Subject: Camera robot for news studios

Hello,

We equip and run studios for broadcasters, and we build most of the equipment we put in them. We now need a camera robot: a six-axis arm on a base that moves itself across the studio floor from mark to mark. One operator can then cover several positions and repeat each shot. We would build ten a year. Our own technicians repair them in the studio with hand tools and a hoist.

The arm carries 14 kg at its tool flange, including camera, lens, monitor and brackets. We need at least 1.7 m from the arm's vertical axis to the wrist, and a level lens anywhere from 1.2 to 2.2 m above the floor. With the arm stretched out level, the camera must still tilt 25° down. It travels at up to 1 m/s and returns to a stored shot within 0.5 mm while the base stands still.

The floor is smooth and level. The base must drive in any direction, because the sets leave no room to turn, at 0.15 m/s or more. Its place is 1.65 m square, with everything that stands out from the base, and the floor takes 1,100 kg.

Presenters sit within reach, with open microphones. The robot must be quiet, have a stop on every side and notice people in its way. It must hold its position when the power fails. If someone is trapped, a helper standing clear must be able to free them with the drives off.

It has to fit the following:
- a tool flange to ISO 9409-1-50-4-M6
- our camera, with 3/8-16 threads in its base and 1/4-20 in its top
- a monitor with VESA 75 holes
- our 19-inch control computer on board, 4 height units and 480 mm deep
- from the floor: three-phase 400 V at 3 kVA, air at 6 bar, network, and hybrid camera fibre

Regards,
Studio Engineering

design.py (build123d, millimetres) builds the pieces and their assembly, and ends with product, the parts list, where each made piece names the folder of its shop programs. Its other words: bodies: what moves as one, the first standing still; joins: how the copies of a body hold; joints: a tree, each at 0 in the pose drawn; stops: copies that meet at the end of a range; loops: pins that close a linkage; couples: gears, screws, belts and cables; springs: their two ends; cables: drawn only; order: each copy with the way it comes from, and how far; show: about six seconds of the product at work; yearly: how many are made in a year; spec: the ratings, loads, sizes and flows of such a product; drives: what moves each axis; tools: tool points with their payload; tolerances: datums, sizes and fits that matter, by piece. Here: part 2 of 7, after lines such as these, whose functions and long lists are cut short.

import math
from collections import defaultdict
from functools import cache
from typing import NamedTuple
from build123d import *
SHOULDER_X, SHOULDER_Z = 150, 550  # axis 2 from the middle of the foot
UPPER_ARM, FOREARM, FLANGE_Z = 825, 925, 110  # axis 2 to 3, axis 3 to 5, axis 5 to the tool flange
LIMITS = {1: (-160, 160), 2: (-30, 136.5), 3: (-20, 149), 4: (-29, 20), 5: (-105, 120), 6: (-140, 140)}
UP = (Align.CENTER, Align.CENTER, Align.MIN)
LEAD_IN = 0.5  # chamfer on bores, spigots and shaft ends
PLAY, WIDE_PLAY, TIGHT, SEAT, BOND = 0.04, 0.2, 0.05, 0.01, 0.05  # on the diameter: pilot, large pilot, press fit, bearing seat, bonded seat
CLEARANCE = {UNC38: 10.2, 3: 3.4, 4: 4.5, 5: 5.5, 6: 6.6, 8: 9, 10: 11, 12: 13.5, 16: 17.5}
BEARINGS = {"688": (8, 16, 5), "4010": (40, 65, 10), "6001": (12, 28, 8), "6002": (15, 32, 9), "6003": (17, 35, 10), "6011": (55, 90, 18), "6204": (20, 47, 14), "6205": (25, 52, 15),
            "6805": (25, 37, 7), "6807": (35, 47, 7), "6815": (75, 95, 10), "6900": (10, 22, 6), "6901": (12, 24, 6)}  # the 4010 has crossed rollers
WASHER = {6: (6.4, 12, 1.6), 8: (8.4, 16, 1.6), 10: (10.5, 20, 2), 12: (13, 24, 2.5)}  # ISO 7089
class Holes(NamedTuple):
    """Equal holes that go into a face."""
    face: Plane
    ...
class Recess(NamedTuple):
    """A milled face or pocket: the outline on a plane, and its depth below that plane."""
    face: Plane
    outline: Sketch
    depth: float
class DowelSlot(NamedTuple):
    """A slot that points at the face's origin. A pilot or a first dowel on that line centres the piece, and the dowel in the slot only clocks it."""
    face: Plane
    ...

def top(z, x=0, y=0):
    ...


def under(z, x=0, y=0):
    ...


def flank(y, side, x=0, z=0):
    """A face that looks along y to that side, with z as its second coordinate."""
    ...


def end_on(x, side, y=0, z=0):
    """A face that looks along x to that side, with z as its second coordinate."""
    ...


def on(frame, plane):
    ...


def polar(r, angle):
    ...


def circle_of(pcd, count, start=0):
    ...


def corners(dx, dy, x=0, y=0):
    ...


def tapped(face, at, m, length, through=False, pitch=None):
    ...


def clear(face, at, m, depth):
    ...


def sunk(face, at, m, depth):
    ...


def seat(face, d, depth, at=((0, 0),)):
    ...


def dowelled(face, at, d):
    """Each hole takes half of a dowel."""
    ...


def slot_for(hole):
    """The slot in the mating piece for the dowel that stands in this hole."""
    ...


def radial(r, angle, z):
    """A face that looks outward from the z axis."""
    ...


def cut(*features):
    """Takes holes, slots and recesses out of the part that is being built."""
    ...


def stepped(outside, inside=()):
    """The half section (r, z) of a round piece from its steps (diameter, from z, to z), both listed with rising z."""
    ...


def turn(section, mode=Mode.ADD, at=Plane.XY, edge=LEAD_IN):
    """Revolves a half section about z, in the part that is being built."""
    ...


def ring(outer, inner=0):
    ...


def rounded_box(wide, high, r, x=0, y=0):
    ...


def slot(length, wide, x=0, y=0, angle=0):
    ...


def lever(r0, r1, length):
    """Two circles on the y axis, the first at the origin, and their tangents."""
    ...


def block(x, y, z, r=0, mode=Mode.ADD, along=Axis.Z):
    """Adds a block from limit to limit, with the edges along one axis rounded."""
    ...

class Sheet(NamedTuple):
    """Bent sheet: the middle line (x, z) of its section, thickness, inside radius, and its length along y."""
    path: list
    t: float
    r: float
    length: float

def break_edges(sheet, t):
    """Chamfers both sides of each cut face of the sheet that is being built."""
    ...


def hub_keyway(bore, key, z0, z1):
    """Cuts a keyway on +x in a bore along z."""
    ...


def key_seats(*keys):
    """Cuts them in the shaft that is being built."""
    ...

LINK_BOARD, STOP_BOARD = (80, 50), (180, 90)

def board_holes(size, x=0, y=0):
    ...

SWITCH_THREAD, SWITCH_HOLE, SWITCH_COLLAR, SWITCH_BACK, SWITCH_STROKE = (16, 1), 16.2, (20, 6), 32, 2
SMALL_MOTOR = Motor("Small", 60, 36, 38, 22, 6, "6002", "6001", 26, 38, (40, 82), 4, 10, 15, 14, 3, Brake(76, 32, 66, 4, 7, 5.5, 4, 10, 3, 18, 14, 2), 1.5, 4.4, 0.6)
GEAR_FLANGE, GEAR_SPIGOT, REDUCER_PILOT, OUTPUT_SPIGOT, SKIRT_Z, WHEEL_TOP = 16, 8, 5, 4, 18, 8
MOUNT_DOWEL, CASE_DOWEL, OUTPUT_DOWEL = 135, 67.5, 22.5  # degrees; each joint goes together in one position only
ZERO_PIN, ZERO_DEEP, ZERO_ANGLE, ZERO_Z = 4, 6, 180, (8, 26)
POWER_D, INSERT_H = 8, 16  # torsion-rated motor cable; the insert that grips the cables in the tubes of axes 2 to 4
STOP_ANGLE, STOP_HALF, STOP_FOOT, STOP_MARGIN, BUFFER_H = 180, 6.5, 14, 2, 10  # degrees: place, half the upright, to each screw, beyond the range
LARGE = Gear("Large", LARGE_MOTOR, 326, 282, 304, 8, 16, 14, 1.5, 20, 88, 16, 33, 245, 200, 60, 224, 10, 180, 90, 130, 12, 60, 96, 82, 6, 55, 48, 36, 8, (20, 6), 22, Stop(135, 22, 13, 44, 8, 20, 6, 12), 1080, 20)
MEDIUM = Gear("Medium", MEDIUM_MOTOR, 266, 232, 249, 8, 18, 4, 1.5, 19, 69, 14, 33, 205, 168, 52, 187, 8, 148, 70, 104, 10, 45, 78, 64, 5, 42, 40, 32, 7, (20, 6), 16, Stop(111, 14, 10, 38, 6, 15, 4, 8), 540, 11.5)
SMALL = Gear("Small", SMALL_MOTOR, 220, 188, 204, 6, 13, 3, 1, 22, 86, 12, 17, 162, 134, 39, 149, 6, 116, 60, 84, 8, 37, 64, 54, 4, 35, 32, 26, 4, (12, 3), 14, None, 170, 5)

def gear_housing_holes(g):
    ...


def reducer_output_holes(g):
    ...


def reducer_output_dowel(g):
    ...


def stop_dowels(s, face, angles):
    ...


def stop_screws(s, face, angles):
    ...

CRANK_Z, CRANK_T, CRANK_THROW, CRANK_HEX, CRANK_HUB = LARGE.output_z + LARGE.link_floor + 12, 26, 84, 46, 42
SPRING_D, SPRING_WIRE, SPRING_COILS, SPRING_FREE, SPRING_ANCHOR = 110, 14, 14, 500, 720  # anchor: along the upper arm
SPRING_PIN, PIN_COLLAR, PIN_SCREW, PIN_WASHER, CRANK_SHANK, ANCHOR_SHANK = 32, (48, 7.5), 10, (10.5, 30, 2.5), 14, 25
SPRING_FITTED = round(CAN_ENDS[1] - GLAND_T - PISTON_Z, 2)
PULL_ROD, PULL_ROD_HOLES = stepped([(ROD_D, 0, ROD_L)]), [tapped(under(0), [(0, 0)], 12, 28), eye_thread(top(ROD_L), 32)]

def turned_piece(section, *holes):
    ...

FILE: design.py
@cache
def make_pull_rod():
    return turned_piece(PULL_ROD, *PULL_ROD_HOLES)


def coil(outer, wire, length):
    with BuildPart() as spring:
        extrude(ring(outer, outer - 2 * wire), amount=length)
    return spring.part


@cache
def make_balancer_spring():
    return coil(SPRING_D, SPRING_WIRE, SPRING_FITTED)


# ---------------------------------------------------------------- castings of the arm
WALL, STOCK, RIM, LID_T, BLEND = 9, 3, 24, 4, 3
GASKET_T, GASKET_GAP = 2, 1.6  # free, and squeezed under its cover
BASE_H, SIDE_Y, ELBOW_Z = 311, 150, 146  # machined faces for the cartridges of axis 1, of axes 2 and 3, and of axis 4
AXIS1 = Pos(0, 0, BASE_H)  # each cartridge's frame, in the frames of the links that it joins
ACROSS = Pos(0, SIDE_Y, 0) * Rot(-90, 0, 0)
AXIS2 = Pos(SHOULDER_X, 0, SHOULDER_Z) * ACROSS
AXIS3 = Pos(0, 0, UPPER_ARM) * ACROSS
AXIS4 = Pos(0, 0, ELBOW_Z)
MOTOR_ANGLE = {1: 0, 2: 0, 3: 135, 4: -30}  # where each motor lies round its axis


def blend(builder, *levels, axis=Axis.Y):
    """Rounds the edges that lie in the planes across that axis, which become inside corners of the casting."""
    level = lambda edge: {round(edge.position_at(t).dot(axis.direction), 2) for t in (0, 0.4, 1)}
    fillet([edge for edge in builder.edges() if any(level(edge) == {at} for at in levels)], BLEND)


def mount_cuts(g, frame):
    """Face, seat, bolt circle and dowel for a cartridge."""
    return {"face": Recess(on(frame, top(STOCK)), ring(g.d + 14, g.seat - 40), STOCK), "seat": seat(on(frame, top(0)), g.seat, RIM + 2),
            "screws": tapped(on(frame, top(0)), gear_housing_holes(g)["mount"].at, g.screw, 2 * g.screw), "dowel": dowelled(on(frame, top(0)), [polar(g.pcd / 2, MOUNT_DOWEL)], g.screw)}


def throat(g, frame, deep):
    """Adds the cored opening for a cartridge to a room, wider behind the rim so that the cutter runs out."""
    wide, narrow = g.seat / 2 + 2, g.seat / 2 - STOCK
    turn([(0, -deep), (wide - 4, -deep), (wide, 6 - deep), (wide, -RIM - 3), (narrow, 3 - RIM), (narrow, STOCK), (0, STOCK)], at=on(frame, top(0)), edge=0)


def stop_angles(axis, s):
    """Where a link's stop blocks hang, so that they meet the buffers just beyond the studio range. On axis 1 one block serves both ends."""
    reach = 2 * STOP_HALF + math.degrees(BUFFER_H / s.r) + STOP_MARGIN
    way = 1 if axis == 3 else -1  # the elbow carries its own cartridge
    ends = [180] if axis == 1 else [LIMITS[axis][0] - reach, LIMITS[axis][1] + reach]
    return [-(MOTOR_ANGLE[axis] + STOP_ANGLE + way * angle) for angle in ends]


def hub_room(g, frame):
    """Takes out the pocket in which a link's skirt covers the reducer, and the cored hole in its floor."""
    mouth, ceiling, hole, r = SKIRT_Z - STOCK, g.output_z - STOCK, g.spigot / 2 - STOCK, g.d / 2 - WALL
    turn([(0, mouth), (r, mouth), (r - 1, ceiling - 3), (r - 4, ceiling), (hole, ceiling), (hole, g.output_z + g.link_floor + 2), (0, g.output_z + g.link_floor + 2)], at=on(frame, top(0)), edge=0)


def hub_block(g, frame, grow=2):
    """Leaves the hub's floor standing in a room."""
    turn(stepped([(g.d + 2 * grow, -60, g.output_z + g.link_floor + 1)]), Mode.SUBTRACT, on(frame, top(0)), edge=0)


def hub_grip(g, axis):
    """The wall under the washers of the output screws; on axis 2 they are sunk, so that the heads pass under the balancer's crank."""
    return g.link_floor - (5 if axis == 2 else 1)


def hub_cuts(g, frame, axis):
    """Skirt, face, pilot, screws and dowel slot where a link sits on a reducer's output."""
    face, inside, screws = on(frame, under(g.output_z)), on(frame, top(g.output_z + g.link_floor + 1)), reducer_output_holes(g).at
    washer, spot = WASHER[g.output_screw][1], g.link_floor + 1 - hub_grip(g, axis)
    cuts = {"skirt": Recess(on(frame, under(SKIRT_Z - STOCK)), ring(g.d + 20, g.d - 44), STOCK), "face": Recess(face.offset(STOCK), ring(g.d - 2 * WALL - 10), STOCK),
            "pilot": seat(face, g.spigot - SEAT * (axis == 2), g.link_floor + 1), "screws": clear(face, screws, g.output_screw, g.link_floor + 1),
            "dowel slot": slot_for(reducer_output_dowel(g))._replace(face=face),
            "zero": seat(on(frame, radial(g.d / 2 + 0.5, MOTOR_ANGLE[axis] + ZERO_ANGLE, ZERO_Z[1])), ZERO_PIN, ZERO_DEEP)}
    if axis in (2, 3):
        cuts["heads"] = Holes(inside, screws, washer + 2, spot, flat=True)
    else:
        cuts["back face"] = Recess(inside, ring(g.output_pcd + washer + 1), spot)
    if g.stop:
        cuts |= {"stops": stop_screws(g.stop, face, stop_angles(axis, g.stop)), "stop dowels": stop_dowels(g.stop, face, stop_angles(axis, g.stop))}
    return {f"axis {axis} {name}": feature for name, feature in cuts.items()}


def named(prefix, cuts):
    return {f"{prefix} {name}": feature for name, feature in cuts.items()}


def machined(casting, cuts):
    outside, room = casting
    with BuildPart() as link:
        add(outside)
        add(room, mode=Mode.SUBTRACT)
        cut(*cuts.values())
    return link.part


def board_studs(size, x=0, y=0, t=LID_T):
    return tapped(under(0), [(u, -v) for u, v in board_holes(size, x, y)], 3, t, through=True)


def lid(outline, screws, m, *features):
    """An access cover, with its inner face on z = 0."""
    with BuildPart() as cover:
        extrude(outline, amount=LID_T, dir=(0, 0, 1))
        cut(clear(top(LID_T), screws, m, LID_T), *features)
    return cover.part


def gasket(outline, window, screws, m):
    with BuildPart() as seal:
        extrude(outline, amount=GASKET_T, dir=(0, 0, 1))
        extrude(window, amount=GASKET_T, dir=(0, 0, 1), mode=Mode.SUBTRACT)
        cut(clear(top(GASKET_T), screws, m, GASKET_T))
    return seal.part


# Base: a round body on a rectangular foot, with a flat for the connector plate at the rear.
BASE_R, FOOT, FOOT_T, FOOT_LUG, FOOT_BOLTS = (168.5, 163), (340, 400), 36, 212, corners(270, 330)
FOOT_DOWELS, SPOT_FACE = [(0, -186), (0, 186)], 2
PLATE_X, PLATE_Z, PLATE_SIZE, PLATE_RECESS = -130, 150, (176, 160), (56, 244)
PLATE_SCREWS, PLATE_WINDOW = corners(158, 142), (140, 124)
CONNECTOR_AT, CONNECTOR_SIZE, CONNECTOR_SCREWS = (0, 24), (104, 44), 118
BASE_BOARD_AT, LEAD_SOCKET_AT = (0, -34), (55, -34)
CLAMP_LUGS, CLAMP_LUG_R, CLAMP_LUG_Z = (75, 125, 235, 285), 128, (205, 217)  # inside: they hold the casting down while its foot is machined
BASE_CLAMP_HOLES = clear(under(CLAMP_LUG_Z[0]), [polar(CLAMP_LUG_R, angle) for angle in CLAMP_LUGS], 6, CLAMP_LUG_Z[1] - CLAMP_LUG_Z[0])


@cache
def base_casting():
    with BuildPart() as outside:
        with BuildSketch(top(-STOCK)):
            RectangleRounded(*FOOT, 24)
        extrude(amount=FOOT_T + STOCK, taper=2)
        turn([(0, -STOCK), (BASE_R[0], -STOCK), (BASE_R[1], BASE_H + STOCK), (0, BASE_H + STOCK)], edge=0)
        with BuildPart() as lug:
            turn([(0, -STOCK), (FOOT_LUG, -STOCK), (FOOT_LUG - 2, FOOT_T + 12), (BASE_R[0] - 8, FOOT_T + 42), (0, FOOT_T + 42)], edge=0)
            with BuildSketch(top(-STOCK)):
                with Locations((160, 0)):
                    Rectangle(200, 250)
            extrude(amount=100, taper=2, mode=Mode.INTERSECT)
    with BuildPart() as room:
        neck = LARGE.seat / 2 - STOCK
        turn([(0, -STOCK), (BASE_R[0] - 20, -STOCK), (BASE_R[0] - 20, FOOT_T - 14), (BASE_R[0] - 11, FOOT_T + 14), (BASE_R[1] - WALL, BASE_H - RIM - 16),
              (neck, BASE_H - RIM + 4), (neck, BASE_H + STOCK), (0, BASE_H + STOCK)], edge=0)
        blend(room, BASE_H - RIM - 16, axis=Axis.Z)
        for angle in CLAMP_LUGS:
            extrude(top(CLAMP_LUG_Z[0]) * slot(70, 26, *polar(CLAMP_LUG_R + 22, angle), angle), amount=BASE_CLAMP_HOLES.depth, mode=Mode.SUBTRACT)
        block((-200, PLATE_X + 14), (-200, 200), (PLATE_RECESS[0] - 12, PLATE_RECESS[1] + 12), mode=Mode.SUBTRACT)
        block((-200, PLATE_X - STOCK), (-130, 130), PLATE_RECESS, r=4, along=Axis.Y)
        extrude(end_on(PLATE_X - 10, -1, z=PLATE_Z) * rounded_box(*PLATE_WINDOW, 8), amount=-30)
    return outside.part, room.part


def base_cuts():
    flat = end_on(PLATE_X, -1, z=PLATE_Z)
    return {"foot": Recess(under(-STOCK), rounded_box(470, 450, 45, x=20) - ring(200), STOCK), "bolts": clear(under(0), FOOT_BOLTS, 16, FOOT_T),
            "dowel": seat(under(0), 12, 14, FOOT_DOWELS[:1]), "dowel slot": DowelSlot(under(0), FOOT_DOWELS[1], 12, 14),
            **named("axis 1", mount_cuts(LARGE, AXIS1)), "bolt heads": Holes(top(FOOT_T), FOOT_BOLTS, 30, SPOT_FACE, flat=True),
            "flat": Recess(flat.offset(STOCK), rounded_box(260, PLATE_SIZE[1] + 10, 12), STOCK), "plate screws": tapped(flat, PLATE_SCREWS, 5, 14, through=True)}


@cache
def make_base():
    return machined(base_casting(), base_cuts() | {"clamps": BASE_CLAMP_HOLES})


CONNECTOR_HOLES = tapped(top(LID_T), [(CONNECTOR_AT[0] + side * CONNECTOR_SCREWS / 2, CONNECTOR_AT[1]) for side in (-1, 1)], 4, LID_T, through=True)


@cache
def make_connector_plate():
    window = Recess(top(LID_T), rounded_box(CONNECTOR_SIZE[0] - 14, CONNECTOR_SIZE[1] - 8, 3, *CONNECTOR_AT), LID_T)
    return lid(rounded_box(*PLATE_SIZE, 10), PLATE_SCREWS, 5, window, Holes(top(LID_T), [LEAD_SOCKET_AT], SWITCH_HOLE, LID_T), CONNECTOR_HOLES, board_studs(LINK_BOARD, *BASE_BOARD_AT))


@cache
def make_connector_gasket():
    return gasket(rounded_box(*PLATE_SIZE, 10), rounded_box(*PLATE_WINDOW, 8), PLATE_SCREWS, 5)


@cache
def make_arm_connector():
    """Keyed multi-pole socket with its plug and hood, whose cable leaves downward."""
    with BuildPart() as connector:
        extrude(rounded_box(CONNECTOR_SCREWS + 12, CONNECTOR_SIZE[1], 4), amount=4)
        extrude(rounded_box(*CONNECTOR_SIZE, 6), amount=28)
        extrude(top(28) * rounded_box(CONNECTOR_SIZE[0] - 6, CONNECTOR_SIZE[1] - 2, 8), amount=56, taper=3)
        extrude(rounded_box(CONNECTOR_SIZE[0] - 18, CONNECTOR_SIZE[1] - 12, 2), amount=-14)
        extrude(flank(0, -1, z=60) * ring(34), amount=40)  # cable gland
        cut(clear(top(4), [(-CONNECTOR_SCREWS / 2, 0), (CONNECTOR_SCREWS / 2, 0)], 4, 4))
    return connector.part


# The brake release is a hand box on a 5 m spiral lead, so that whoever frees a brake stands outside the arm's reach
LEAD_SOCKET_THREAD, LEAD_PLUG_THREAD, LEAD_SOCKET, LEAD_PLUG = (16, 1.5), (12, 1), (-12, 11), (20, 48)  # M12 A-coded, IEC 61076-2-101
LEAD_SOCKET_HOLE = tapped(top(LEAD_SOCKET[1]), [(0, 0)], LEAD_PLUG_THREAD[0], 9, True, LEAD_PLUG_THREAD[1])
RELEASE_BOX, RELEASE_BOX_AT, RELEASE_WALL, RELEASE_GLAND, SELECTOR_AT, RELEASE_AT = (65, 120, 45), (420, 20), 3, (16, 18), (0, 22), (0, -22)
RELEASE_SCREWS = tapped(top(RELEASE_BOX[2]), corners(RELEASE_BOX[0] - 14, RELEASE_BOX[1] - 14), 4, 10)


@cache
def make_lead_socket():
    back, front = LEAD_SOCKET
    with BuildPart() as socket:
        turn(stepped([(LEAD_SOCKET_THREAD[0], back, 0), (15, 0, front)]))
        with BuildSketch():
            RegularPolygon(9.5, 6, major_radius=False)
        extrude(amount=4)
        cut(LEAD_SOCKET_HOLE)
    return socket.part


@cache
def make_lead_plug():
    d, length = LEAD_PLUG
    return turned_piece(stepped([(LEAD_PLUG_THREAD[0], 2 - LEAD_SOCKET_HOLE.depth, 0), (d, 0, length - 12), (d - 5, length - 12, length)]))


@cache
def make_release_box():
    wide, long, high = RELEASE_BOX
    with BuildPart() as box:
        extrude(rounded_box(wide, long, 6), amount=high)
        with BuildSketch(top(high)):
            Rectangle(wide - 2 * RELEASE_WALL, long - 2 * RELEASE_WALL)
            with Locations(*RELEASE_SCREWS.at):
                Circle(6.5, mode=Mode.SUBTRACT)
        extrude(amount=RELEASE_WALL - high, mode=Mode.SUBTRACT)
        end = flank(-long / 2, -1, z=high / 2)
        extrude(end * ring(RELEASE_GLAND[0]), amount=RELEASE_GLAND[1])
        cut(Holes(end.offset(RELEASE_GLAND[1]), [(0, 0)], RELEASE_GLAND[0] / 2, RELEASE_GLAND[1] + RELEASE_WALL), RELEASE_SCREWS)
    return box.part


@cache
def make_release_lid():
    return lid(rounded_box(*RELEASE_BOX[:2], 6), RELEASE_SCREWS.at, 4, Holes(top(LID_T), [SELECTOR_AT, RELEASE_AT], SWITCH_HOLE, LID_T))


# Shoulder: a barrel about axis 2 with a sloping back, tapering to a flat cover on the right.
SHOULDER_R, SHOULDER_BACK, SHOULDER_Y = 176, [(79, 726), (-62, 629), (-166, 440), (-166, 400)], -250
SHOULDER_LEVELS = [(SHOULDER_Y, 0.56, (40, 470)), (-120, 0.96, (120, 520)), (0, 1, (150, 550)), (SIDE_Y - 6, 0.95, (150, 550))]  # y, scale, about
SHOULDER_ROOM = [(SHOULDER_Y + 14, 0.61, (48, 474), 13), (-116, 0.961, (121, 521), WALL), (0, 1, (150, 550), WALL), (SIDE_Y - RIM, 0.956, (150, 550), WALL)]
SHOULDER_BOARD_AT, SHOULDER_RIM, ACCESS_D = (75, 505), 22, 26


def shoulder_outline(size, about, inset=0):
    with BuildSketch() as outline:
        with BuildLine():
            ThreePointArc((SHOULDER_X, SHOULDER_Z - SHOULDER_R), (SHOULDER_X + SHOULDER_R, SHOULDER_Z), (SHOULDER_X, SHOULDER_Z + SHOULDER_R))
            Polyline((SHOULDER_X, SHOULDER_Z + SHOULDER_R), *SHOULDER_BACK, (SHOULDER_X, SHOULDER_Z - SHOULDER_R))
        make_face()
        fillet(outline.vertices().filter_by(lambda v: v.X < SHOULDER_X - 1), 25)
    face = outline.sketch.face().scale(size, about=(*about, 0))
    return Face(face.outer_wire().offset_2d(-inset, kind=Kind.INTERSECTION)) if inset else face


def shoulder_lid_screws():
    rim = shoulder_outline(*SHOULDER_LEVELS[0][1:], 10).outer_wire()
    return [(round(p.X), round(p.Y)) for p in (rim.position_at(k / 6) for k in range(6))]


@cache
def shoulder_casting():
    skirt, floor = BASE_H + SKIRT_Z - STOCK, BASE_H + LARGE.output_z + LARGE.link_floor
    with BuildPart() as outside:
        loft([flank(y, -1) * shoulder_outline(size, about) for y, size, about in SHOULDER_LEVELS], ruled=True)
        turn([(0, skirt), (LARGE.d / 2, skirt), (LARGE.d / 2, floor - 12), (LARGE.d / 2 - 30, floor + 18), (0, floor + 18)], edge=0)
        turn([(0, -20), (LARGE.d / 2 + 2, -20), (LARGE.d / 2 + 1, STOCK), (0, STOCK)], at=on(AXIS2, top(0)), edge=0)
    with BuildPart() as room:
        loft([flank(y, -1) * shoulder_outline(*level) for y, *level in SHOULDER_ROOM], ruled=True)
        hub_block(LARGE, AXIS1, 8)
        hub_room(LARGE, AXIS1)
        throat(LARGE, AXIS2, 46)
        extrude(flank(SHOULDER_Y, -1) * shoulder_outline(*SHOULDER_LEVELS[0][1:], SHOULDER_RIM), amount=24, dir=(0, 1, 0))
    return outside.part, room.part


def shoulder_cuts():
    return {**hub_cuts(LARGE, AXIS1, 1), **named("axis 2", mount_cuts(LARGE, AXIS2 * Rot(0, 0, MOTOR_ANGLE[2]))),
            "access": Holes(top(SHOULDER_Z + SHOULDER_R), reducer_output_holes(LARGE).at, ACCESS_D, 156, flat=True),
            "side screws": tapped(flank(SHOULDER_Y, -1), shoulder_lid_screws(), 5, 9)}


@cache
def make_shoulder():
    return machined(shoulder_casting(), shoulder_cuts())


@cache
def make_shoulder_lid():
    return lid(shoulder_outline(*SHOULDER_LEVELS[0][1:]), shoulder_lid_screws(), 5, board_studs(LINK_BOARD, *SHOULDER_BOARD_AT))


@cache
def make_shoulder_gasket():
    # It lies on the rim as cast, which the mill cannot reach in any hold
    return gasket(*[shoulder_outline(*SHOULDER_LEVELS[0][1:], inset) for inset in (0, SHOULDER_RIM)], shoulder_lid_screws(), 5)


ACCESS_PLUG_H, ACCESS_HEAD = 44, (34, 3)


@cache
def make_access_plug():
    return turned_piece(stepped([(ACCESS_D + 0.2, -ACCESS_PLUG_H, 0), (ACCESS_HEAD[0], 0, ACCESS_HEAD[1])]))


def roof_z(x, y):
    """The shoulder's back above a point."""
    end, size, about = SHOULDER_LEVELS[3 if y > 0 else 1]
    back = [[v + (1 - size) * (c - v) * y / end for v, c in zip(p, about)] for p in SHOULDER_BACK]
    (x0, z0), (x1, z1) = back[:2] if x > back[1][0] else back[1:3]
    return z0 + (z1 - z0) * (x - x0) / (x1 - x0)


def access_lip_z(x, y):
    """The top of an access hole's sloping mouth, on which the plug's head stops."""
    return max(roof_z(x + u, y + v) for u, v in circle_of(ACCESS_HEAD[0], 24))


# Upper arm: a tapered box beside the shoulder and the elbow, with one long cover outside.
ARM_Y = 376
ARM_LEVELS = [(183, 165, 135), (254, 169, 138), (300, 178, 142), (345, 170, 134), (ARM_Y + STOCK, 147, 113)]  # y, radius at axis 2 and at axis 3
ARM_ROOM = [(191, 157, 127), (254, 160, 129), (300, 169, 133), (342, 161, 125), (ARM_Y - 14, 147, 113)]
ARM_WINDOW, ARM_LID, ARM_LID_SCREWS, ANCHOR_BOSS = (126, 92), (146, 112), 14, 56
ARM_CLAMP_HOLES = clear(flank(ARM_LEVELS[0][0], -1), corners(120, 420, y=430), 6, ARM_ROOM[0][0] - ARM_LEVELS[0][0])  # they hold the casting on its fixture, and are plugged


def arm_lid_screws():
    rim = lever(ARM_LID[0] - 10, ARM_LID[1] - 10, UPPER_ARM).face().outer_wire()
    return [(round(p.X), round(p.Y)) for p in (rim.position_at(k / ARM_LID_SCREWS) for k in range(ARM_LID_SCREWS))]


@cache
def upper_arm_casting():
    with BuildPart() as outside:
        loft([flank(y, -1) * lever(r0, r1, UPPER_ARM) for y, r0, r1 in ARM_LEVELS], ruled=True)
        for g, frame in ((LARGE, ACROSS), (MEDIUM, AXIS3)):
            turn([(0, SKIRT_Z - STOCK), (g.d / 2, SKIRT_Z - STOCK), (g.d / 2 + 0.8, 45), (0, 45)], at=on(frame, top(0)), edge=0)
    with BuildPart() as room:
        loft([flank(y, -1) * lever(r0, r1, UPPER_ARM) for y, r0, r1 in ARM_ROOM], ruled=True)
        blend(room, ARM_ROOM[0][0], ARM_ROOM[-1][0])
        for g, frame in ((LARGE, ACROSS), (MEDIUM, AXIS3)):
            hub_block(g, frame, 1)
            hub_room(g, frame)
        turn(stepped([(ANCHOR_BOSS, MEDIUM.output_z + 6, CRANK_Z + CRANK_T + STOCK)]), Mode.SUBTRACT, on(Pos(0, 0, SPRING_ANCHOR) * ACROSS, top(0)), edge=0)
        extrude(flank(ARM_Y + STOCK, 1) * lever(*ARM_WINDOW, UPPER_ARM), amount=-24)
    return outside.part, room.part


def upper_arm_cuts():
    side, boss = flank(ARM_Y, 1), flank(SIDE_Y + CRANK_Z + CRANK_T, 1, z=SPRING_ANCHOR)
    return {**hub_cuts(LARGE, ACROSS, 2), **hub_cuts(MEDIUM, AXIS3, 3),
            "side": Recess(side.offset(STOCK), lever(ARM_LID[0] + 16, ARM_LID[1] + 16, UPPER_ARM) - lever(ARM_WINDOW[0] - 14, ARM_WINDOW[1] - 14, UPPER_ARM), STOCK),
            "side screws": tapped(side, arm_lid_screws(), 5, 9), "boss": Recess(boss.offset(STOCK), ring(ANCHOR_BOSS + 12), STOCK),
            "anchor": seat(boss, SPRING_PIN, ANCHOR_SHANK + 1)._replace(flat=True), "anchor screw": tapped(boss.offset(-ANCHOR_SHANK - 1), [(0, 0)], PIN_SCREW, 22)}


@cache
def make_upper_arm():
    return machined(upper_arm_casting(), upper_arm_cuts() | {"clamps": ARM_CLAMP_HOLES})


@cache
def make_hole_plug():
    return turned_piece(stepped([(ARM_CLAMP_HOLES.d + 0.2, 1 - ARM_CLAMP_HOLES.depth, 0), (11, 0, 2)]))


@cache
def make_upper_arm_lid():
    return lid(lever(*ARM_LID, UPPER_ARM), arm_lid_screws(), 5)


@cache
def make_upper_arm_gasket():
    return gasket(lever(*ARM_LID, UPPER_ARM), lever(*ARM_WINDOW, UPPER_ARM), arm_lid_screws(), 5)


SADDLE_X, SADDLE_Z, SADDLE = 90, (300, 560), (40, 20)  # on the inner wall, clear of the spring


@cache
def make_cable_saddle():
    wide, long = SADDLE
    with BuildPart() as saddle:
        block((-wide / 2, wide / 2), (-long / 2, long / 2), (0, wide), r=4, along=Axis.Y)
        cut(Holes(flank(long / 2, 1, z=wide / 2), [(0, 0)], LARGE.cables[0] + POWER_D, long))
    return saddle.part


# Elbow: a box with a round heel. It holds the motors of axes 3 and 4.
ELBOW_HALF, ELBOW_Y, ELBOW_WINDOW = 139, -130, 50
ELBOW_RADII = {(1, -1): 128, (-1, -1): 38, (1, 1): 34, (-1, 1): 34}  # by corner in x and z
ELBOW_LEVELS = [(ELBOW_Y - STOCK, 28), (-102, 4), (0, 0), (SIDE_Y - 6, 4)]  # y, inset
ELBOW_ROOM = [(ELBOW_Y + 14, 26), (-99, 12), (0, 8), (SIDE_Y - RIM, 12)]
ELBOW_LID_SCREWS = [(94, 94), (0, 102), (-94, 94), (-102, 0), (-93, -93), (0, -102), (76, -76), (102, 0)]


def elbow_outline(inset):
    with BuildSketch() as outline:
        Rectangle(2 * (ELBOW_HALF - inset), 2 * (ELBOW_HALF - inset))
        for (i, j), r in ELBOW_RADII.items():
            fillet(outline.vertices().sort_by_distance((i * 999, j * 999, 0))[0], max(r - inset, 20))
    return outline.sketch


@cache
def elbow_casting():
    with BuildPart() as outside:
        loft([flank(y, -1) * elbow_outline(inset) for y, inset in ELBOW_LEVELS], ruled=True)
        turn([(0, -20), (MEDIUM.d / 2 + 2, -20), (MEDIUM.d / 2 + 1, STOCK), (0, STOCK)], at=on(ACROSS, top(0)), edge=0)
        turn(stepped([(SMALL.d + 2, -40, STOCK)]), at=on(AXIS4, top(0)), edge=0)
    with BuildPart() as room:
        loft([flank(y, -1) * elbow_outline(inset) for y, inset in ELBOW_ROOM], ruled=True)
        blend(room, ELBOW_ROOM[0][0], ELBOW_ROOM[-1][0])
        turn(stepped([(SMALL.d + 8, -RIM, STOCK)]), Mode.SUBTRACT, on(AXIS4, top(0)), edge=0)
        for g, frame in ((MEDIUM, ACROSS), (SMALL, AXIS4)):
            throat(g, frame, RIM + 12)
        extrude(flank(ELBOW_Y - STOCK, -1) * elbow_outline(ELBOW_WINDOW), amount=-24)
    return outside.part, room.part


def elbow_cuts():
    side = flank(ELBOW_Y, -1)
    return {**named("axis 3", mount_cuts(MEDIUM, ACROSS * Rot(0, 0, MOTOR_ANGLE[3]))), **named("axis 4", mount_cuts(SMALL, AXIS4 * Rot(0, 0, MOTOR_ANGLE[4]))),
            "side": Recess(side.offset(STOCK), rounded_box(270, 270, 45), STOCK), "side screws": tapped(side, ELBOW_LID_SCREWS, 5, 9)}


@cache
def make_elbow():
    return machined(elbow_casting(), elbow_cuts())


@cache
def make_elbow_lid():
    return lid(elbow_outline(ELBOW_LEVELS[0][1]), ELBOW_LID_SCREWS, 5, board_studs(LINK_BOARD))


@cache
def make_elbow_gasket():
    return gasket(elbow_outline(ELBOW_LEVELS[0][1]), elbow_outline(ELBOW_WINDOW), ELBOW_LID_SCREWS, 5)


# Forearm: a tapered tube on axis 4, and the fork with the motors of axes 5 and 6.
JOIN_Z, JOIN_T, JOIN_SCREWS, JOIN_DOWELS = 490, 16, corners(56, 148), [(-80, 0), (80, 0)]
TUBE_R, TUBE_WALL, TUBE_WAIST, TUBE_MOUTH = (112, 99), 7, 230, 60
FORK_Y, BAY_Y, FORK_ROOM_Y, SLOT_Y, SLOT_Z, FORK_WALL = 92, 62, 51, 41, 836, 7
FORK_LEVELS = [(0, 95, 68), (55, 87, 67), (FORK_Y + STOCK, 60, 66)]  # y, half depth at the root, radius of the nose
BAY = (50, 57, 9)  # half depth at the root, radius of the nose, corner
TINE_BORE, TINE_PCD, TINE_SCREWS, FORK_CABLE_WAY = BEARINGS["6815"][1], 104, 8, 80

PULLEY_TEETH, BELT_PITCH, BELT_WIDE = 40, 5, 9
BELT_LENGTH = {5: 500, 6: 850}
BELT_SIDE = {5: 1, 6: -1}
MOTOR_Z = {axis: FOREARM - (length - PULLEY_TEETH * BELT_PITCH) / 2 for axis, length in BELT_LENGTH.items()}
MOTOR_WINDOW, MOTOR_PLATE, MOTOR_PLATE_T, MOTOR_PLATE_SHIFT, BELT_TRAVEL = (96, 82), (96, 116), 6, -6, 4
MOTOR_PLATE_SCREWS = corners(76, 94, y=MOTOR_PLATE_SHIFT)
FLANGE_WINDOW = (58, 118, -9)  # wide, long and shift: it passes the motor's flange and socket
HAND_WINDOW, HAND_WINDOW_L = 76, {5: 105, 6: 90}  # in the bay across from each motor, where its plug is put on
FORK_BOARD_Z, FORK_LID_T, FORK_HOLE = 678, 3, (35, 642)  # the holes lead cables into the bay
FORK_LID_SCREWS = [(side * x, z) for side in (-1, 1) for x, z in ((55.5, 520), (57.5, 660), (59.5, 800), (61.5, FOREARM))] + [(0, FOREARM + 61.5)]
WRIST_ZERO = polar(61.5, 72)  # with axis 5 at zero, a pin passes through the tine into the wrist body


@cache
def forearm_tube_casting():
    skirt, floor = ELBOW_Z + SKIRT_Z - STOCK, ELBOW_Z + SMALL.output_z + SMALL.link_floor + 1
    with BuildPart() as outside:
        turn([(0, skirt), (SMALL.d / 2, skirt), (TUBE_R[0], TUBE_WAIST), (TUBE_R[1], JOIN_Z + STOCK), (0, JOIN_Z + STOCK)], edge=0)
    with BuildPart() as room:
        turn([(0, floor), (TUBE_R[0] - TUBE_WALL - 8, floor), (TUBE_R[0] - TUBE_WALL, floor + 10), (TUBE_R[1] - TUBE_WALL + 2, JOIN_Z - RIM - 8), (TUBE_R[1] - TUBE_WALL - 6, JOIN_Z - RIM),
              (TUBE_MOUTH, JOIN_Z - RIM), (TUBE_MOUTH, JOIN_Z + STOCK), (0, JOIN_Z + STOCK)], edge=0)
        blend(room, floor, floor + 10, JOIN_Z - RIM - 8, axis=Axis.Z)
        hub_room(SMALL, AXIS4)
    return outside.part, room.part


def forearm_tube_cuts():
    return {**hub_cuts(SMALL, AXIS4, 4), "end": Recess(top(JOIN_Z + STOCK), ring(2 * TUBE_R[1] + 20, 2 * TUBE_MOUTH - 20), STOCK),
            "screws": tapped(top(JOIN_Z), JOIN_SCREWS, 10, RIM, through=True), "dowels": seat(top(JOIN_Z), 8, 14, JOIN_DOWELS)}


@cache
def make_forearm_tube():
    return machined(forearm_tube_casting(), forearm_tube_cuts())


def fork_outline(root, nose, start=JOIN_Z - STOCK, corner=0):
    with BuildSketch() as outline:
        with BuildLine():
            Polyline((-nose, FOREARM), (-root, start), (root, start), (nose, FOREARM))
            ThreePointArc((nose, FOREARM), (0, FOREARM + nose), (-nose, FOREARM))
        make_face()
        if corner:
            fillet(outline.vertices().group_by(Axis.Y)[0], corner)
    return outline.sketch


@cache
def wrist_fork_casting():
    levels = [(-y, *sizes) for y, *sizes in FORK_LEVELS[:0:-1]] + FORK_LEVELS
    with BuildPart() as outside:
        loft([flank(y, -1) * fork_outline(*sizes) for y, *sizes in levels], ruled=True)
    with BuildPart() as room:
        loft([flank(y, -1) * fork_outline(root - FORK_WALL, nose - FORK_WALL, JOIN_Z + JOIN_T, 8) for y, root, nose in ((-FORK_ROOM_Y, 87, 67), (0, 94, 68), (FORK_ROOM_Y, 87, 67))], ruled=True)
        block((-200, 200), (-200, 200), (SLOT_Z - FORK_WALL, 1200), mode=Mode.SUBTRACT)
        blend(room, -FORK_ROOM_Y, FORK_ROOM_Y)
        block((-80, 80), (-SLOT_Y, SLOT_Y), (SLOT_Z, FOREARM + 76), r=4, along=Axis.X)
        extrude(top(JOIN_Z - STOCK) * ring(FORK_CABLE_WAY - 4), amount=JOIN_T + 10)
        for side in (-1, 1):
            extrude(flank(side * (BAY_Y + STOCK), side) * fork_outline(BAY[0] - STOCK, BAY[1] - STOCK, JOIN_Z + JOIN_T + STOCK, BAY[2]), amount=FORK_Y - BAY_Y)
        blend(room, -BAY_Y - STOCK, BAY_Y + STOCK)
        extrude(flank(0, 1, z=FOREARM) * ring(TINE_BORE - 2 * STOCK), amount=BAY_Y + 10, both=True)
        for axis, z in MOTOR_Z.items():
            extrude(flank(0, 1, z=z + MOTOR_PLATE_SHIFT) * slot(*MOTOR_WINDOW, angle=90), amount=BAY_Y + 10, both=True)
            extrude(flank(0, BELT_SIDE[axis], z=z + FLANGE_WINDOW[2]) * rounded_box(*FLANGE_WINDOW[:2], 8), amount=BAY_Y + 10)
            extrude(flank(0, -BELT_SIDE[axis], z=z - HAND_WINDOW_L[axis] / 2) * rounded_box(HAND_WINDOW, HAND_WINDOW_L[axis], 14), amount=BAY_Y + 10)
    return outside.part, room.part


def wrist_fork_cuts():
    cuts = {"root": Recess(under(JOIN_Z - STOCK), ring(260, 50), STOCK), "screws": clear(under(JOIN_Z), JOIN_SCREWS, 10, JOIN_T + 1),
            "dowel": seat(under(JOIN_Z), 8, 12, JOIN_DOWELS[:1]), "dowel slot": DowelSlot(under(JOIN_Z), JOIN_DOWELS[1], 8, 12)}
    for axis, side in BELT_SIDE.items():
        rim, floor, thick = flank(side * FORK_Y, side), flank(side * BAY_Y, side), BAY_Y - FORK_ROOM_Y
        cuts |= named(f"axis {axis}", {
            "rim": Recess(rim.offset(STOCK), fork_outline(80, 84, JOIN_Z - 30, 20), STOCK), "bay": Recess(rim, fork_outline(*BAY[:2], JOIN_Z + JOIN_T, BAY[2]), FORK_Y - BAY_Y),
            "tine": seat(floor, TINE_BORE, BAY_Y - SLOT_Y, [(0, FOREARM)]), "tine screws": tapped(floor, [(x, FOREARM + z) for x, z in circle_of(TINE_PCD, TINE_SCREWS)], 4, 14),
            "motor screws": tapped(floor, [(x, MOTOR_Z[axis] + z) for x, z in MOTOR_PLATE_SCREWS], 5, thick, through=True), "lid screws": tapped(rim, FORK_LID_SCREWS, 4, 8)})
    return cuts | {"zero": seat(flank(FORK_Y, 1, z=FOREARM), ZERO_PIN, FORK_Y - SLOT_Y, [WRIST_ZERO]), "board": tapped(flank(BAY_Y, 1), board_holes(LINK_BOARD, 0, FORK_BOARD_Z), 3, 6),
                   "cable holes": Holes(flank(BAY_Y, 1), [(side * FORK_HOLE[0], FORK_HOLE[1]) for side in (-1, 1)], 14, BAY_Y - FORK_ROOM_Y + 1)}


@cache
def make_wrist_fork():
    return machined(wrist_fork_casting(), wrist_fork_cuts())


def belt_lid_outline():
    return fork_outline(*FORK_LEVELS[-1][1:], JOIN_Z + 1, 6)


@cache
def make_belt_gasket():
    return gasket(belt_lid_outline(), fork_outline(*BAY[:2], JOIN_Z + JOIN_T, BAY[2]), FORK_LID_SCREWS, 4)


@cache
def make_belt_lid():
    with BuildPart() as cover:
        extrude(belt_lid_outline(), amount=FORK_LID_T, dir=(0, 0, 1))
        break_edges(cover, FORK_LID_T)
        cut(clear(top(FORK_LID_T), FORK_LID_SCREWS, 4, FORK_LID_T))
    return cover.part


MOTOR_PLATE_HOLES = tapped(under(0), corners(*SMALL_MOTOR.ears), SMALL_MOTOR.screw, MOTOR_PLATE_T, through=True)


@cache
def make_motor_plate():
    """It slides in its slots to tension the belt."""
    with BuildPart() as plate:
        with BuildSketch():
            add(rounded_box(*MOTOR_PLATE, 6, y=MOTOR_PLATE_SHIFT))
            with Locations(*MOTOR_PLATE_SCREWS):
                SlotCenterToCenter(BELT_TRAVEL, CLEARANCE[5], rotation=90, mode=Mode.SUBTRACT)
        extrude(amount=MOTOR_PLATE_T)
        cut(Holes(top(MOTOR_PLATE_T), [(0, 0)], SMALL_MOTOR.spigot + 0.4, MOTOR_PLATE_T), MOTOR_PLATE_HOLES)
    return plate.part


PULLEY_R = PULLEY_TEETH * BELT_PITCH / (2 * math.pi)
PULLEY_Y, PULLEY_W, PULLEY_RIM, BELT_LAND, BELT_BACK = BAY_Y + SMALL_MOTOR.end_z, SMALL_MOTOR.end_length, 1.5, 0.57, 1.2


@cache
def make_pulley(rim):
    """Only the motor's pulley has rims, so that the slackened belt slides off the other."""
    r = PULLEY_R - BELT_LAND
    with BuildPart() as pulley:
        extrude(ring(2 * r, SMALL_MOTOR.end_d), amount=PULLEY_W)
        with PolarLocations(r - 0.6, PULLEY_TEETH):
            Cylinder(1.55, PULLEY_W, align=UP, mode=Mode.SUBTRACT)
        for z in (0, PULLEY_W - rim) if rim else ():
            extrude(top(z) * ring(2 * PULLEY_R + 4, SMALL_MOTOR.end_d), amount=rim)
        hub_keyway(SMALL_MOTOR.end_d, SMALL_MOTOR.key, 0, PULLEY_W)
    return pulley.part


@cache
def make_belt(axis):
    # HTD 5M, drawn by its back
    span = FOREARM - MOTOR_Z[axis]
    with BuildPart() as belt:
        with BuildSketch():
            SlotCenterToCenter(span, 2 * (PULLEY_R + BELT_BACK), rotation=90)
            SlotCenterToCenter(span, 2 * (PULLEY_R - BELT_LAND), rotation=90, mode=Mode.SUBTRACT)
        extrude(amount=BELT_WIDE / 2, both=True)
    return belt.part


# ---------------------------------------------------------------- wrist, in the frame of link 5
# Axis 5 runs in a ball bearing in each tine, and axis 6 in crossed rollers. Each reducer is a cup set that is built in,
# so that the wrist's nose is no wider than its body and swings through the fork's slot.
WRIST_Y, WRIST_R, WRIST_END, WRIST_BORE = 38, 46, 64, 35
BEND_Y, ROLL_Z = 31, 81  # from the wrist centre to the boss of each cup
SLEEVE_START, SLEEVE_END, SLEEVE_BORE = 25, {"idler": PULLEY_Y - 5, "roll shaft": 46}, 18  # from the wrist centre
SLEEVE_FLANGE, SLEEVE_RECESS, SLEEVE_SHIM, SLEEVE_SCREWS = (56, 33, 38), 58, 0.5, corners(26, 38)  # flange: diameter, from, to
SLEEVE_SEAT = SLEEVE_FLANGE[1] - SLEEVE_SHIM
MITRE_MODULE, MITRE_TEETH, MITRE_FACE, MITRE_BORE = 1.5, 20, 6, 10
CARRIER_D, CARRIER_T, CARRIER_SPIGOT, PRELOAD_SHIM = 112, 8, 6, (42, 46.8, 0.5)  # the shim is chosen to take the end play out of axis 5
TOOL_D, TOOL_T, TOOL_PCD, TOOL_PILOT, TOOL_PILOT_DEEP, TOOL_DOWEL = 63, 11, 50, 31.5, 6, 6  # ISO 9409-1-50-4-M6
NOSE_PILOT, NOSE_CORNER, NOSE_DOWEL, NOSE_SCREWS, ROLL_CAP_T = 71, 6, (32, 32), circle_of(79, 4, 35) + circle_of(79, 4, 55), 3
ROLLER_Z, ROLLER_SHOULDERS = 85, (47, 58)  # the crossed roller bearing's inner face; what bears on its inner and on its outer ring
NOSE_END = ROLLER_Z + BEARINGS["4010"][2]
INNER_SHIM, OUTER_SHIM = (40.4, ROLLER_SHOULDERS[0], 0.5), (ROLLER_SHOULDERS[1], 64.6, 0.5)  # chosen so that each of its rings stands 0.02 proud and is clamped
ROLLER_FLOOR_Z, ROLLER_COLLAR_Z = ROLLER_Z - OUTER_SHIM[2], NOSE_END + INNER_SHIM[2]
CUP_BOSS_T, CUP_WALL, CUP_SCREWS, CUP_CLAMP_T, SPLINE_SPIGOT, SPLINE_SCREWS = 3, 0.8, 8, 4, 3, 12


class Wave(NamedTuple):
    """A strain wave component set. The outer face of the cup's boss is z = 0, and the cup opens toward +z."""
    size: int
    ratio: int
    length: float  # over all
    cup: float  # flexspline: diameter, the room that it needs, its boss, bore, bolt circle and screws
    room: float
    boss: float
    bore: float
    boss_pcd: float
    boss_screw: int
    d: float  # circular spline: diameter, faces, spigot, bolt circle and screws
    spline_z: tuple
    spigot: float
    pcd: float
    screw: int
    hub: float  # wave generator: hub, its length, bore and key
    hub_length: float
    shaft: float
    key: tuple
    rated: float
    peak: float
    kg: float


BEND_WAVE = Wave(25, 80, 37, 63.5, 66, 40, 20, 30, 6, 85, (24, 34), 67, 75, 4, 26, 20, 11, (4, 12), 82, 178, 0.42)
ROLL_WAVE = Wave(20, 50, 33.5, 50.8, 53, 32, 16, 24, 5, 70, (21.5, 29), 54, 62, 3, 21, 20, 9, (3, 10), 33, 73, 0.28)


def cup_screws(w):
    return circle_of(w.boss_pcd, CUP_SCREWS, 180 + 180 / CUP_SCREWS)


def spline_screws(w):
    return circle_of(w.pcd, SPLINE_SCREWS, 180 / SPLINE_SCREWS)


@cache
def make_circular_spline(w):
    low, high = w.spline_z
    return turned_piece(stepped([(w.spigot - PLAY, low - SPLINE_SPIGOT, low), (w.d - PLAY, low, high)], [(w.cup + 0.1, low - SPLINE_SPIGOT, high)]), clear(top(high), spline_screws(w), w.screw, high - low))


@cache
def make_flexspline(w):
    floor, rim = CUP_BOSS_T - CUP_WALL, w.spline_z[1]
    with BuildPart() as cup:
        turn(stepped([(w.boss, 0, floor), (w.cup, floor, rim)], [(w.bore, 0, CUP_BOSS_T), (w.cup - 2 * CUP_WALL, CUP_BOSS_T, rim)]), edge=0.3)
        cut(clear(top(CUP_BOSS_T), cup_screws(w), w.boss_screw, CUP_BOSS_T))
    return cup.part


@cache
def make_wave_generator(w):
    (low, high), start = w.spline_z, w.length - w.hub_length
    with BuildPart() as generator:
        turn(stepped([(w.hub, start, low), (w.cup - 2 * CUP_WALL - 0.1, low, high), (w.hub, high, w.length)], [(w.shaft, start, w.length)]))
        hub_keyway(w.shaft, w.key[0], start, w.length)
    return generator.part


def wrist_body_holes():
    side, end, seats, floor = flank(-WRIST_Y, -1), top(WRIST_END), (flank(-SLEEVE_SEAT, -1), top(SLEEVE_SEAT)), flank(BEND_Y, 1)
    blind, nose = lambda face, d, depth: seat(face, d, depth)._replace(flat=True), ROLL_Z - ROLL_WAVE.length
    return {"trunnion": blind(flank(WRIST_Y, 1), BEARINGS["6815"][0], WRIST_Y - BEND_Y), "cup pilot": blind(floor, BEND_WAVE.bore, CUP_BOSS_T + 1), "cup": tapped(floor, cup_screws(BEND_WAVE), BEND_WAVE.boss_screw, 12),
            "idler recess": blind(side, SLEEVE_RECESS, WRIST_Y - SLEEVE_SEAT), "across": blind(seats[0], WRIST_BORE, SLEEVE_SEAT),
            "nose": blind(end, NOSE_PILOT, WRIST_END - nose), "roll recess": blind(top(nose), SLEEVE_RECESS, nose - SLEEVE_SEAT),
            "along": blind(seats[1], WRIST_BORE, SLEEVE_SEAT - 18), "way": Holes(top(18), [(0, 0)], WRIST_BORE - 1, 12, flat=True),
            "idler": tapped(seats[0], SLEEVE_SCREWS, 4, 8), "roll shaft": tapped(seats[1], SLEEVE_SCREWS, 4, 8),
            "nose screws": tapped(end, NOSE_SCREWS, 4, 13), "nose dowel": dowelled(end, [NOSE_DOWEL], TOOL_DOWEL), "zero": seat(flank(WRIST_Y, 1), ZERO_PIN, ZERO_DEEP - 2, [WRIST_ZERO])}


def wrist_body_outline():
    with BuildSketch() as outline:
        Circle(WRIST_R)
        Rectangle(2 * WRIST_Y, WRIST_END, align=(Align.CENTER, Align.MIN))
        fillet(outline.vertices().filter_by(lambda v: 0 < v.Y < WRIST_R), 12)
    return outline.sketch


@cache
def make_wrist_body():
    with BuildPart() as body:
        extrude(flank(0, -1) * wrist_body_outline(), amount=WRIST_Y, both=True)
        cut(*wrist_body_holes().values())
    return body.part


# Axis 5, along its cup.
TRUNNION_COLLAR = (80, WRIST_Y - BEND_Y, WRIST_Y - BEND_Y + 2)
TRUNNION_END, COVER_Z, COVER_LIP = TRUNNION_COLLAR[2] + BEARINGS["6815"][2], BAY_Y - BEND_Y, 1.5
PILOT_BEARING_Z, INPUT_BEARING_Z = (CUP_BOSS_T + CUP_CLAMP_T - BEARINGS["688"][2], CUP_BOSS_T + CUP_CLAMP_T), (BEND_WAVE.length + 1, BEND_WAVE.length + 1 + BEARINGS["6901"][2])
TRUNNION = stepped([(BEARINGS["6815"][0] - BOND, 0.5, TRUNNION_COLLAR[1]), TRUNNION_COLLAR, (BEARINGS["6815"][0] + SEAT, TRUNNION_COLLAR[2], TRUNNION_END)], [(BEND_WAVE.room, 0.5, TRUNNION_END)])
PILOT_SHIM, BEND_SHAFT_PLAY = (13.5, 15.6, 0.5), 0.1  # the shim behind the 688 is chosen to leave the input shaft this end play
PILOT_FLOOR_Z = PILOT_BEARING_Z[0] - BEND_SHAFT_PLAY - PILOT_SHIM[2]
CUP_CLAMP = stepped([(BEND_WAVE.bore - PLAY, -CUP_BOSS_T, CUP_BOSS_T), (BEND_WAVE.boss, CUP_BOSS_T, PILOT_BEARING_Z[1])],
                    [(PILOT_SHIM[0], -CUP_BOSS_T, PILOT_FLOOR_Z), (BEARINGS["688"][1], PILOT_FLOOR_Z, PILOT_BEARING_Z[1])])
CUP_CLAMP_HOLES = clear(top(PILOT_BEARING_Z[1]), cup_screws(BEND_WAVE), BEND_WAVE.boss_screw, CUP_CLAMP_T)
BEND_SHAFT_KEYS = [(BEND_WAVE.shaft, *BEND_WAVE.key, BEND_WAVE.length - BEND_WAVE.hub_length / 2), (SMALL_MOTOR.end_d, 3, 10, PULLEY_Y - BEND_Y + PULLEY_W / 2)]


@cache
def make_trunnion():
    """It lies round the cup, shut in between the wrist body and its bearing."""
    return turned_piece(TRUNNION)


@cache
def make_cup_clamp():
    """It centres the cup on the wrist body, and seats the inner bearing of the input shaft."""
    return turned_piece(CUP_CLAMP, CUP_CLAMP_HOLES)


def bend_cover_section():
    w, (low, high), outside = BEND_WAVE, INPUT_BEARING_Z, BEARINGS["6901"][1]
    return stepped([(TINE_BORE - PLAY, TRUNNION_END, COVER_Z), (CARRIER_D, COVER_Z, COVER_Z + CARRIER_T), (w.d, COVER_Z + CARRIER_T, high), (outside + 8, high, high + COVER_LIP)],
                   [(w.d, TRUNNION_END, w.spline_z[1]), (w.room, w.spline_z[1], low), (outside, low, high), (outside - 4, high, high + COVER_LIP)])


def bend_cover_holes():
    w = BEND_WAVE
    return {"spline": tapped(under(w.spline_z[1]), spline_screws(w), w.screw, INPUT_BEARING_Z[1] - w.spline_z[1], through=True), "screws": clear(under(COVER_Z), circle_of(TINE_PCD, TINE_SCREWS), 4, CARRIER_T)}


@cache
def make_bend_cover():
    """It holds the circular spline, and the bearing that takes the belt's pull."""
    return turned_piece(bend_cover_section(), *bend_cover_holes().values())


def bend_shaft_section():
    w, pulley = BEND_WAVE, PULLEY_Y - BEND_Y
    return stepped([(BEARINGS["688"][0] + SEAT, *PILOT_BEARING_Z), (10.2, PILOT_BEARING_Z[1], w.length - w.hub_length), (w.shaft - BOND, w.length - w.hub_length, w.length), (15, w.length, INPUT_BEARING_Z[0]),
                    (BEARINGS["6901"][0] + SEAT, INPUT_BEARING_Z[0], pulley), (SMALL_MOTOR.end_d - BOND, pulley, pulley + PULLEY_W)])


@cache
def make_bend_shaft():
    """The wave generator sits between its two bearings."""
    with BuildPart() as shaft:
        turn(bend_shaft_section())
        key_seats(*BEND_SHAFT_KEYS)
    return shaft.part


# Axis 6: an idler shaft on axis 5, mitre gears, and the roll shaft.
def gear_sleeve_section(name):
    """The idler's sleeve is also the wrist's second trunnion."""
    low, high, (_, outside, wide), shoulder = SLEEVE_START, SLEEVE_END[name], BEARINGS["6900"], BAY_Y - CARRIER_SPIGOT
    neck = [(WRIST_BORE + 3, SLEEVE_FLANGE[2], shoulder), (WRIST_BORE + SEAT, shoulder, high)] if name == "idler" else [(WRIST_BORE - 3, SLEEVE_FLANGE[2], high)]
    return stepped([(WRIST_BORE - PLAY / 2, low, SLEEVE_FLANGE[1]), SLEEVE_FLANGE, *neck], [(outside, low, low + wide), (SLEEVE_BORE, low + wide, high - wide), (outside, high - wide, high)])


SLEEVE_HOLES = clear(top(SLEEVE_FLANGE[2]), SLEEVE_SCREWS, 4, SLEEVE_FLANGE[2] - SLEEVE_FLANGE[1])


@cache
def make_gear_sleeve(name):
    return turned_piece(gear_sleeve_section(name), SLEEVE_HOLES)


@cache
def make_sleeve_shim():
    """Its thickness is chosen at assembly to set the backlash of the mitre gears."""
    with BuildPart() as shim:
        extrude(ring(SLEEVE_FLANGE[0], WRIST_BORE + 1), amount=SLEEVE_SHIM)
        cut(clear(top(SLEEVE_SHIM), SLEEVE_SCREWS, 4, SLEEVE_SHIM))
    return shim.part


GEAR_SHAFT_END = {"idler": (SMALL_MOTOR.end_d, PULLEY_Y, PULLEY_W), "roll shaft": (ROLL_WAVE.shaft, ROLL_Z - ROLL_WAVE.length, ROLL_WAVE.hub_length)}  # diameter, shoulder, length


def gear_shaft_keys(name):
    d, start, length = GEAR_SHAFT_END[name]
    return [(MITRE_BORE, 3, 10, 18), (d, 3, 10, start + length / 2)]


def gear_shaft_section(name):
    d, start, length = GEAR_SHAFT_END[name]
    return stepped([(MITRE_BORE - BOND, 11.5, SLEEVE_START - 1), (MITRE_BORE + SEAT, SLEEVE_START, SLEEVE_END[name]), (13, SLEEVE_END[name], start), (d - BOND, start, start + length)])


@cache
def make_gear_shaft(name):
    with BuildPart() as shaft:
        turn(gear_shaft_section(name))
        key_seats(*gear_shaft_keys(name))
    return shaft.part


@cache
def make_mitre_gear():
    """The pitch cone's apex is the origin."""
    m, cone, s = MITRE_MODULE, MITRE_MODULE * MITRE_TEETH / math.sqrt(2), math.sqrt(0.5)
    toe = 1 - MITRE_FACE / cone
    heel = lambda h: ((cone + h) * s, (cone - h) * s)  # radius and z on the back cone, h above the pitch line
    flank_points = [(-1.6 * m, 0.95 * m), (-0.6 * m, 0.86 * m), (0, 0.7 * m), (0.95 * m, 0.28 * m)]
    tooth = [Vector(heel(h)[0], side * w, heel(h)[1]) for side in (1, -1) for h, w in flank_points[::side]]
    with BuildPart() as gear:
        r, z = heel(-1.25 * m)
        turn([(MITRE_BORE / 2, toe * z), (toe * r, toe * z), (r, z), (r - 2, z + 2), (9, z + 2), (9, SLEEVE_START - 1), (6.6, SLEEVE_START - 1), (6.6, SLEEVE_START), (MITRE_BORE / 2, SLEEVE_START)], edge=0)
        with PolarLocations(0, MITRE_TEETH):
            add(Solid.make_loft([Wire.make_polygon([p * f for p in tooth]) for f in (toe + 0.02, 0.99)], ruled=True))
        hub_keyway(MITRE_BORE, 3, 0, SLEEVE_START)
    return gear.part


def bearing_carrier_section():
    _, outside, wide = BEARINGS["6807"]
    floor = wide + PRELOAD_SHIM[2] - CARRIER_SPIGOT
    return stepped([(TINE_BORE - PLAY, -CARRIER_SPIGOT, 0), (CARRIER_D, 0, CARRIER_T)], [(outside, -CARRIER_SPIGOT, floor), (outside - 4, floor, CARRIER_T)])


CARRIER_HOLES = clear(top(CARRIER_T), circle_of(TINE_PCD, TINE_SCREWS), 4, CARRIER_T)


@cache
def make_bearing_carrier():
    with BuildPart() as carrier:
        turn(bearing_carrier_section())
        cut(CARRIER_HOLES)
    return carrier.part


def nose_outline():
    return rounded_box(2 * WRIST_Y, 2 * WRIST_Y, NOSE_CORNER)


def roll_housing_section():
    start = ROLL_Z - ROLL_WAVE.spline_z[0]
    return stepped([(NOSE_PILOT - PLAY, start, WRIST_END), (2.75 * WRIST_Y, WRIST_END, NOSE_END)],
                   [(ROLL_WAVE.spigot, start, ROLLER_Z - 2), (ROLLER_SHOULDERS[1], ROLLER_Z - 2, ROLLER_FLOOR_Z), (BEARINGS["4010"][1], ROLLER_FLOOR_Z, NOSE_END)])


def roll_housing_holes():
    w, back = ROLL_WAVE, under(WRIST_END)
    return {"spline": tapped(under(ROLL_Z - w.spline_z[0]), spline_screws(w), w.screw, 10), "screws": clear(back, NOSE_SCREWS, 4, NOSE_END - WRIST_END),
            "dowel slot": slot_for(wrist_body_holes()["nose dowel"]), "zero": seat(radial(WRIST_Y, ZERO_ANGLE, ROLLER_Z - 7), ZERO_PIN, ZERO_DEEP)}


@cache
def make_roll_housing():
    with BuildPart() as housing:
        turn(roll_housing_section())
        extrude(nose_outline(), amount=NOSE_END, mode=Mode.INTERSECT)
        cut(*roll_housing_holes().values())
    return housing.part


@cache
def make_roll_cap():
    """It clamps the outer ring of the crossed roller bearing."""
    with BuildPart() as cap:
        extrude(nose_outline(), amount=ROLL_CAP_T)
        cut(Holes(top(ROLL_CAP_T), [(0, 0)], ROLLER_SHOULDERS[1], ROLL_CAP_T), clear(top(ROLL_CAP_T), NOSE_SCREWS, 4, ROLL_CAP_T))
    return cap.part


CUP_SEAT = stepped([(ROLLER_SHOULDERS[0], ROLL_Z, ROLLER_Z)], [(ROLL_WAVE.bore, ROLL_Z, ROLLER_Z)])
CUP_SEAT_HOLES = clear(top(ROLLER_Z), cup_screws(ROLL_WAVE), ROLL_WAVE.boss_screw, ROLLER_Z - ROLL_Z)


@cache
def make_cup_seat():
    """The cup's screws draw it against the bearing's inner ring."""
    return turned_piece(CUP_SEAT, CUP_SEAT_HOLES)


def tool_flange_section():
    back, shoulder = ROLLER_Z - FLANGE_Z, ROLLER_COLLAR_Z - FLANGE_Z
    return stepped([(ROLL_WAVE.bore - PLAY, ROLL_Z - CUP_BOSS_T + LEAD_IN - FLANGE_Z, back), (BEARINGS["4010"][0] - SEAT, back, shoulder), (ROLLER_SHOULDERS[0], shoulder, -TOOL_T), (TOOL_D, -TOOL_T, 0)])


def tool_flange_holes():
    return {"pilot": seat(top(0), TOOL_PILOT, TOOL_PILOT_DEEP)._replace(flat=True), "tool": tapped(top(0), circle_of(TOOL_PCD, 4, 45), 6, FLANGE_Z - ROLLER_COLLAR_Z, through=True),
            "dowel": dowelled(top(0), [(TOOL_PCD / 2, 0)], TOOL_DOWEL), "cup": tapped(under(ROLLER_Z - FLANGE_Z), cup_screws(ROLL_WAVE), ROLL_WAVE.boss_screw, 11),
            "zero": seat(radial(TOOL_D / 2, ZERO_ANGLE, -TOOL_T / 2), ZERO_PIN, ZERO_DEEP)}


@cache
def make_tool_flange():
    with BuildPart() as flange:
        turn(tool_flange_section())
        cut(*tool_flange_holes().values())
    return flange.part


# ---------------------------------------------------------------- camera head, in the frame of link 6
# z points down from the flange, and the camera looks along -x.
ADAPTER_D, ADAPTER_H, ADAPTER_FLOOR, ADAPTER_BORE, ADAPTER_PCD, ADAPTER_CONE = 100, 100, 12, 76, 88, 16  # the cone passes the fork at full bend
HEAD_PLATE, HEAD_PLATE_Y, HEAD_PLATE_T = (120, 204), 48, 25
TRUSS_Y, TRUSS_T, TRUSS_BAR, TRUSS_SCREWS = 76, 12, 16, (-40, 40)
SHELF_Z, SHELF_T, SHELF_X, SHELF_Y = 388, 10, (-100, 80), (70, 215)
CAMERA, CAMERA_X, CAMERA_Y = (190, 128, 124), 30, 158
CAMERA_SCREWS, POST_Y, POST_D = (-30, 30), 134, 16
CAMERA_Z, TRUSS_Z = SHELF_Z - CAMERA[2] / 2, ADAPTER_H + HEAD_PLATE_T
LENS_D, LENS_L = 86, 190
MONITOR, MONITOR_X, MONITOR_Z, VESA = (50, 276, 256), -104, 538, 75
CAN_D, CAN_L, CAN_Z, CAN_PCD = 98, 160, 290, 70
MONITOR_BRACKET = Sheet([(-40, SHELF_Z + SHELF_T + 3), (MONITOR_X + 3, SHELF_Z + SHELF_T + 3), (MONITOR_X + 3, MONITOR_Z + 55)], 6, 9, 100)
BRACKET_SCREWS = [(-62, CAMERA_Y - 32), (-62, CAMERA_Y + 32)]
GUIDE = Sheet([(66, ADAPTER_H - 2), (112, ADAPTER_H - 2), (112, 14), (214, 14)], 4, 5, 50)  # its x is the head's y
GUIDE_SCREWS, GUIDE_EYE = [(-15, 94), (15, 94)], (184, 34)


def head_adapter_section():
    section = stepped([(TOOL_PILOT - PLAY, 1 - TOOL_PILOT_DEEP, 0), (ADAPTER_D, ADAPTER_CONE, ADAPTER_H)], [(22, 1 - TOOL_PILOT_DEEP, ADAPTER_FLOOR), (ADAPTER_BORE, ADAPTER_FLOOR, ADAPTER_H)])
    return [*section[:2], (ADAPTER_D / 2 - ADAPTER_CONE, 0), *section[2:]]


def head_adapter_holes():
    flange = tool_flange_holes()
    return {"screws": clear(under(0), flange["tool"].at, 6, ADAPTER_FLOOR), "dowel slot": slot_for(flange["dowel"]),
            "plate": tapped(top(ADAPTER_H), circle_of(ADAPTER_PCD, 4, 45), 6, 14)}


@cache
def make_head_adapter():
    with BuildPart() as adapter:
        turn(head_adapter_section())
        cut(*head_adapter_holes().values())
    return adapter.part


def head_plate_holes():
    upper, lower = under(ADAPTER_H), top(TRUSS_Z)
    hung = [(x, -y) for y, xs in ((TRUSS_Y, TRUSS_SCREWS), (POST_Y, CAMERA_SCREWS)) for x in xs]
    return {"way": Holes(lower, [(0, 0)], 60, HEAD_PLATE_T), "adapter": clear(lower, circle_of(ADAPTER_PCD, 4, 45), 6, HEAD_PLATE_T), "adapter heads": sunk(lower, circle_of(ADAPTER_PCD, 4, 45), 6, 7),
            "hung": clear(upper, hung, 6, HEAD_PLATE_T), "hung heads": sunk(upper, hung, 6, 7), "guide": tapped(upper, [(x, -y) for x, y in GUIDE_SCREWS], 5, 10)}


def head_plate_outline():
    return rounded_box(*HEAD_PLATE, 14, y=HEAD_PLATE_Y)
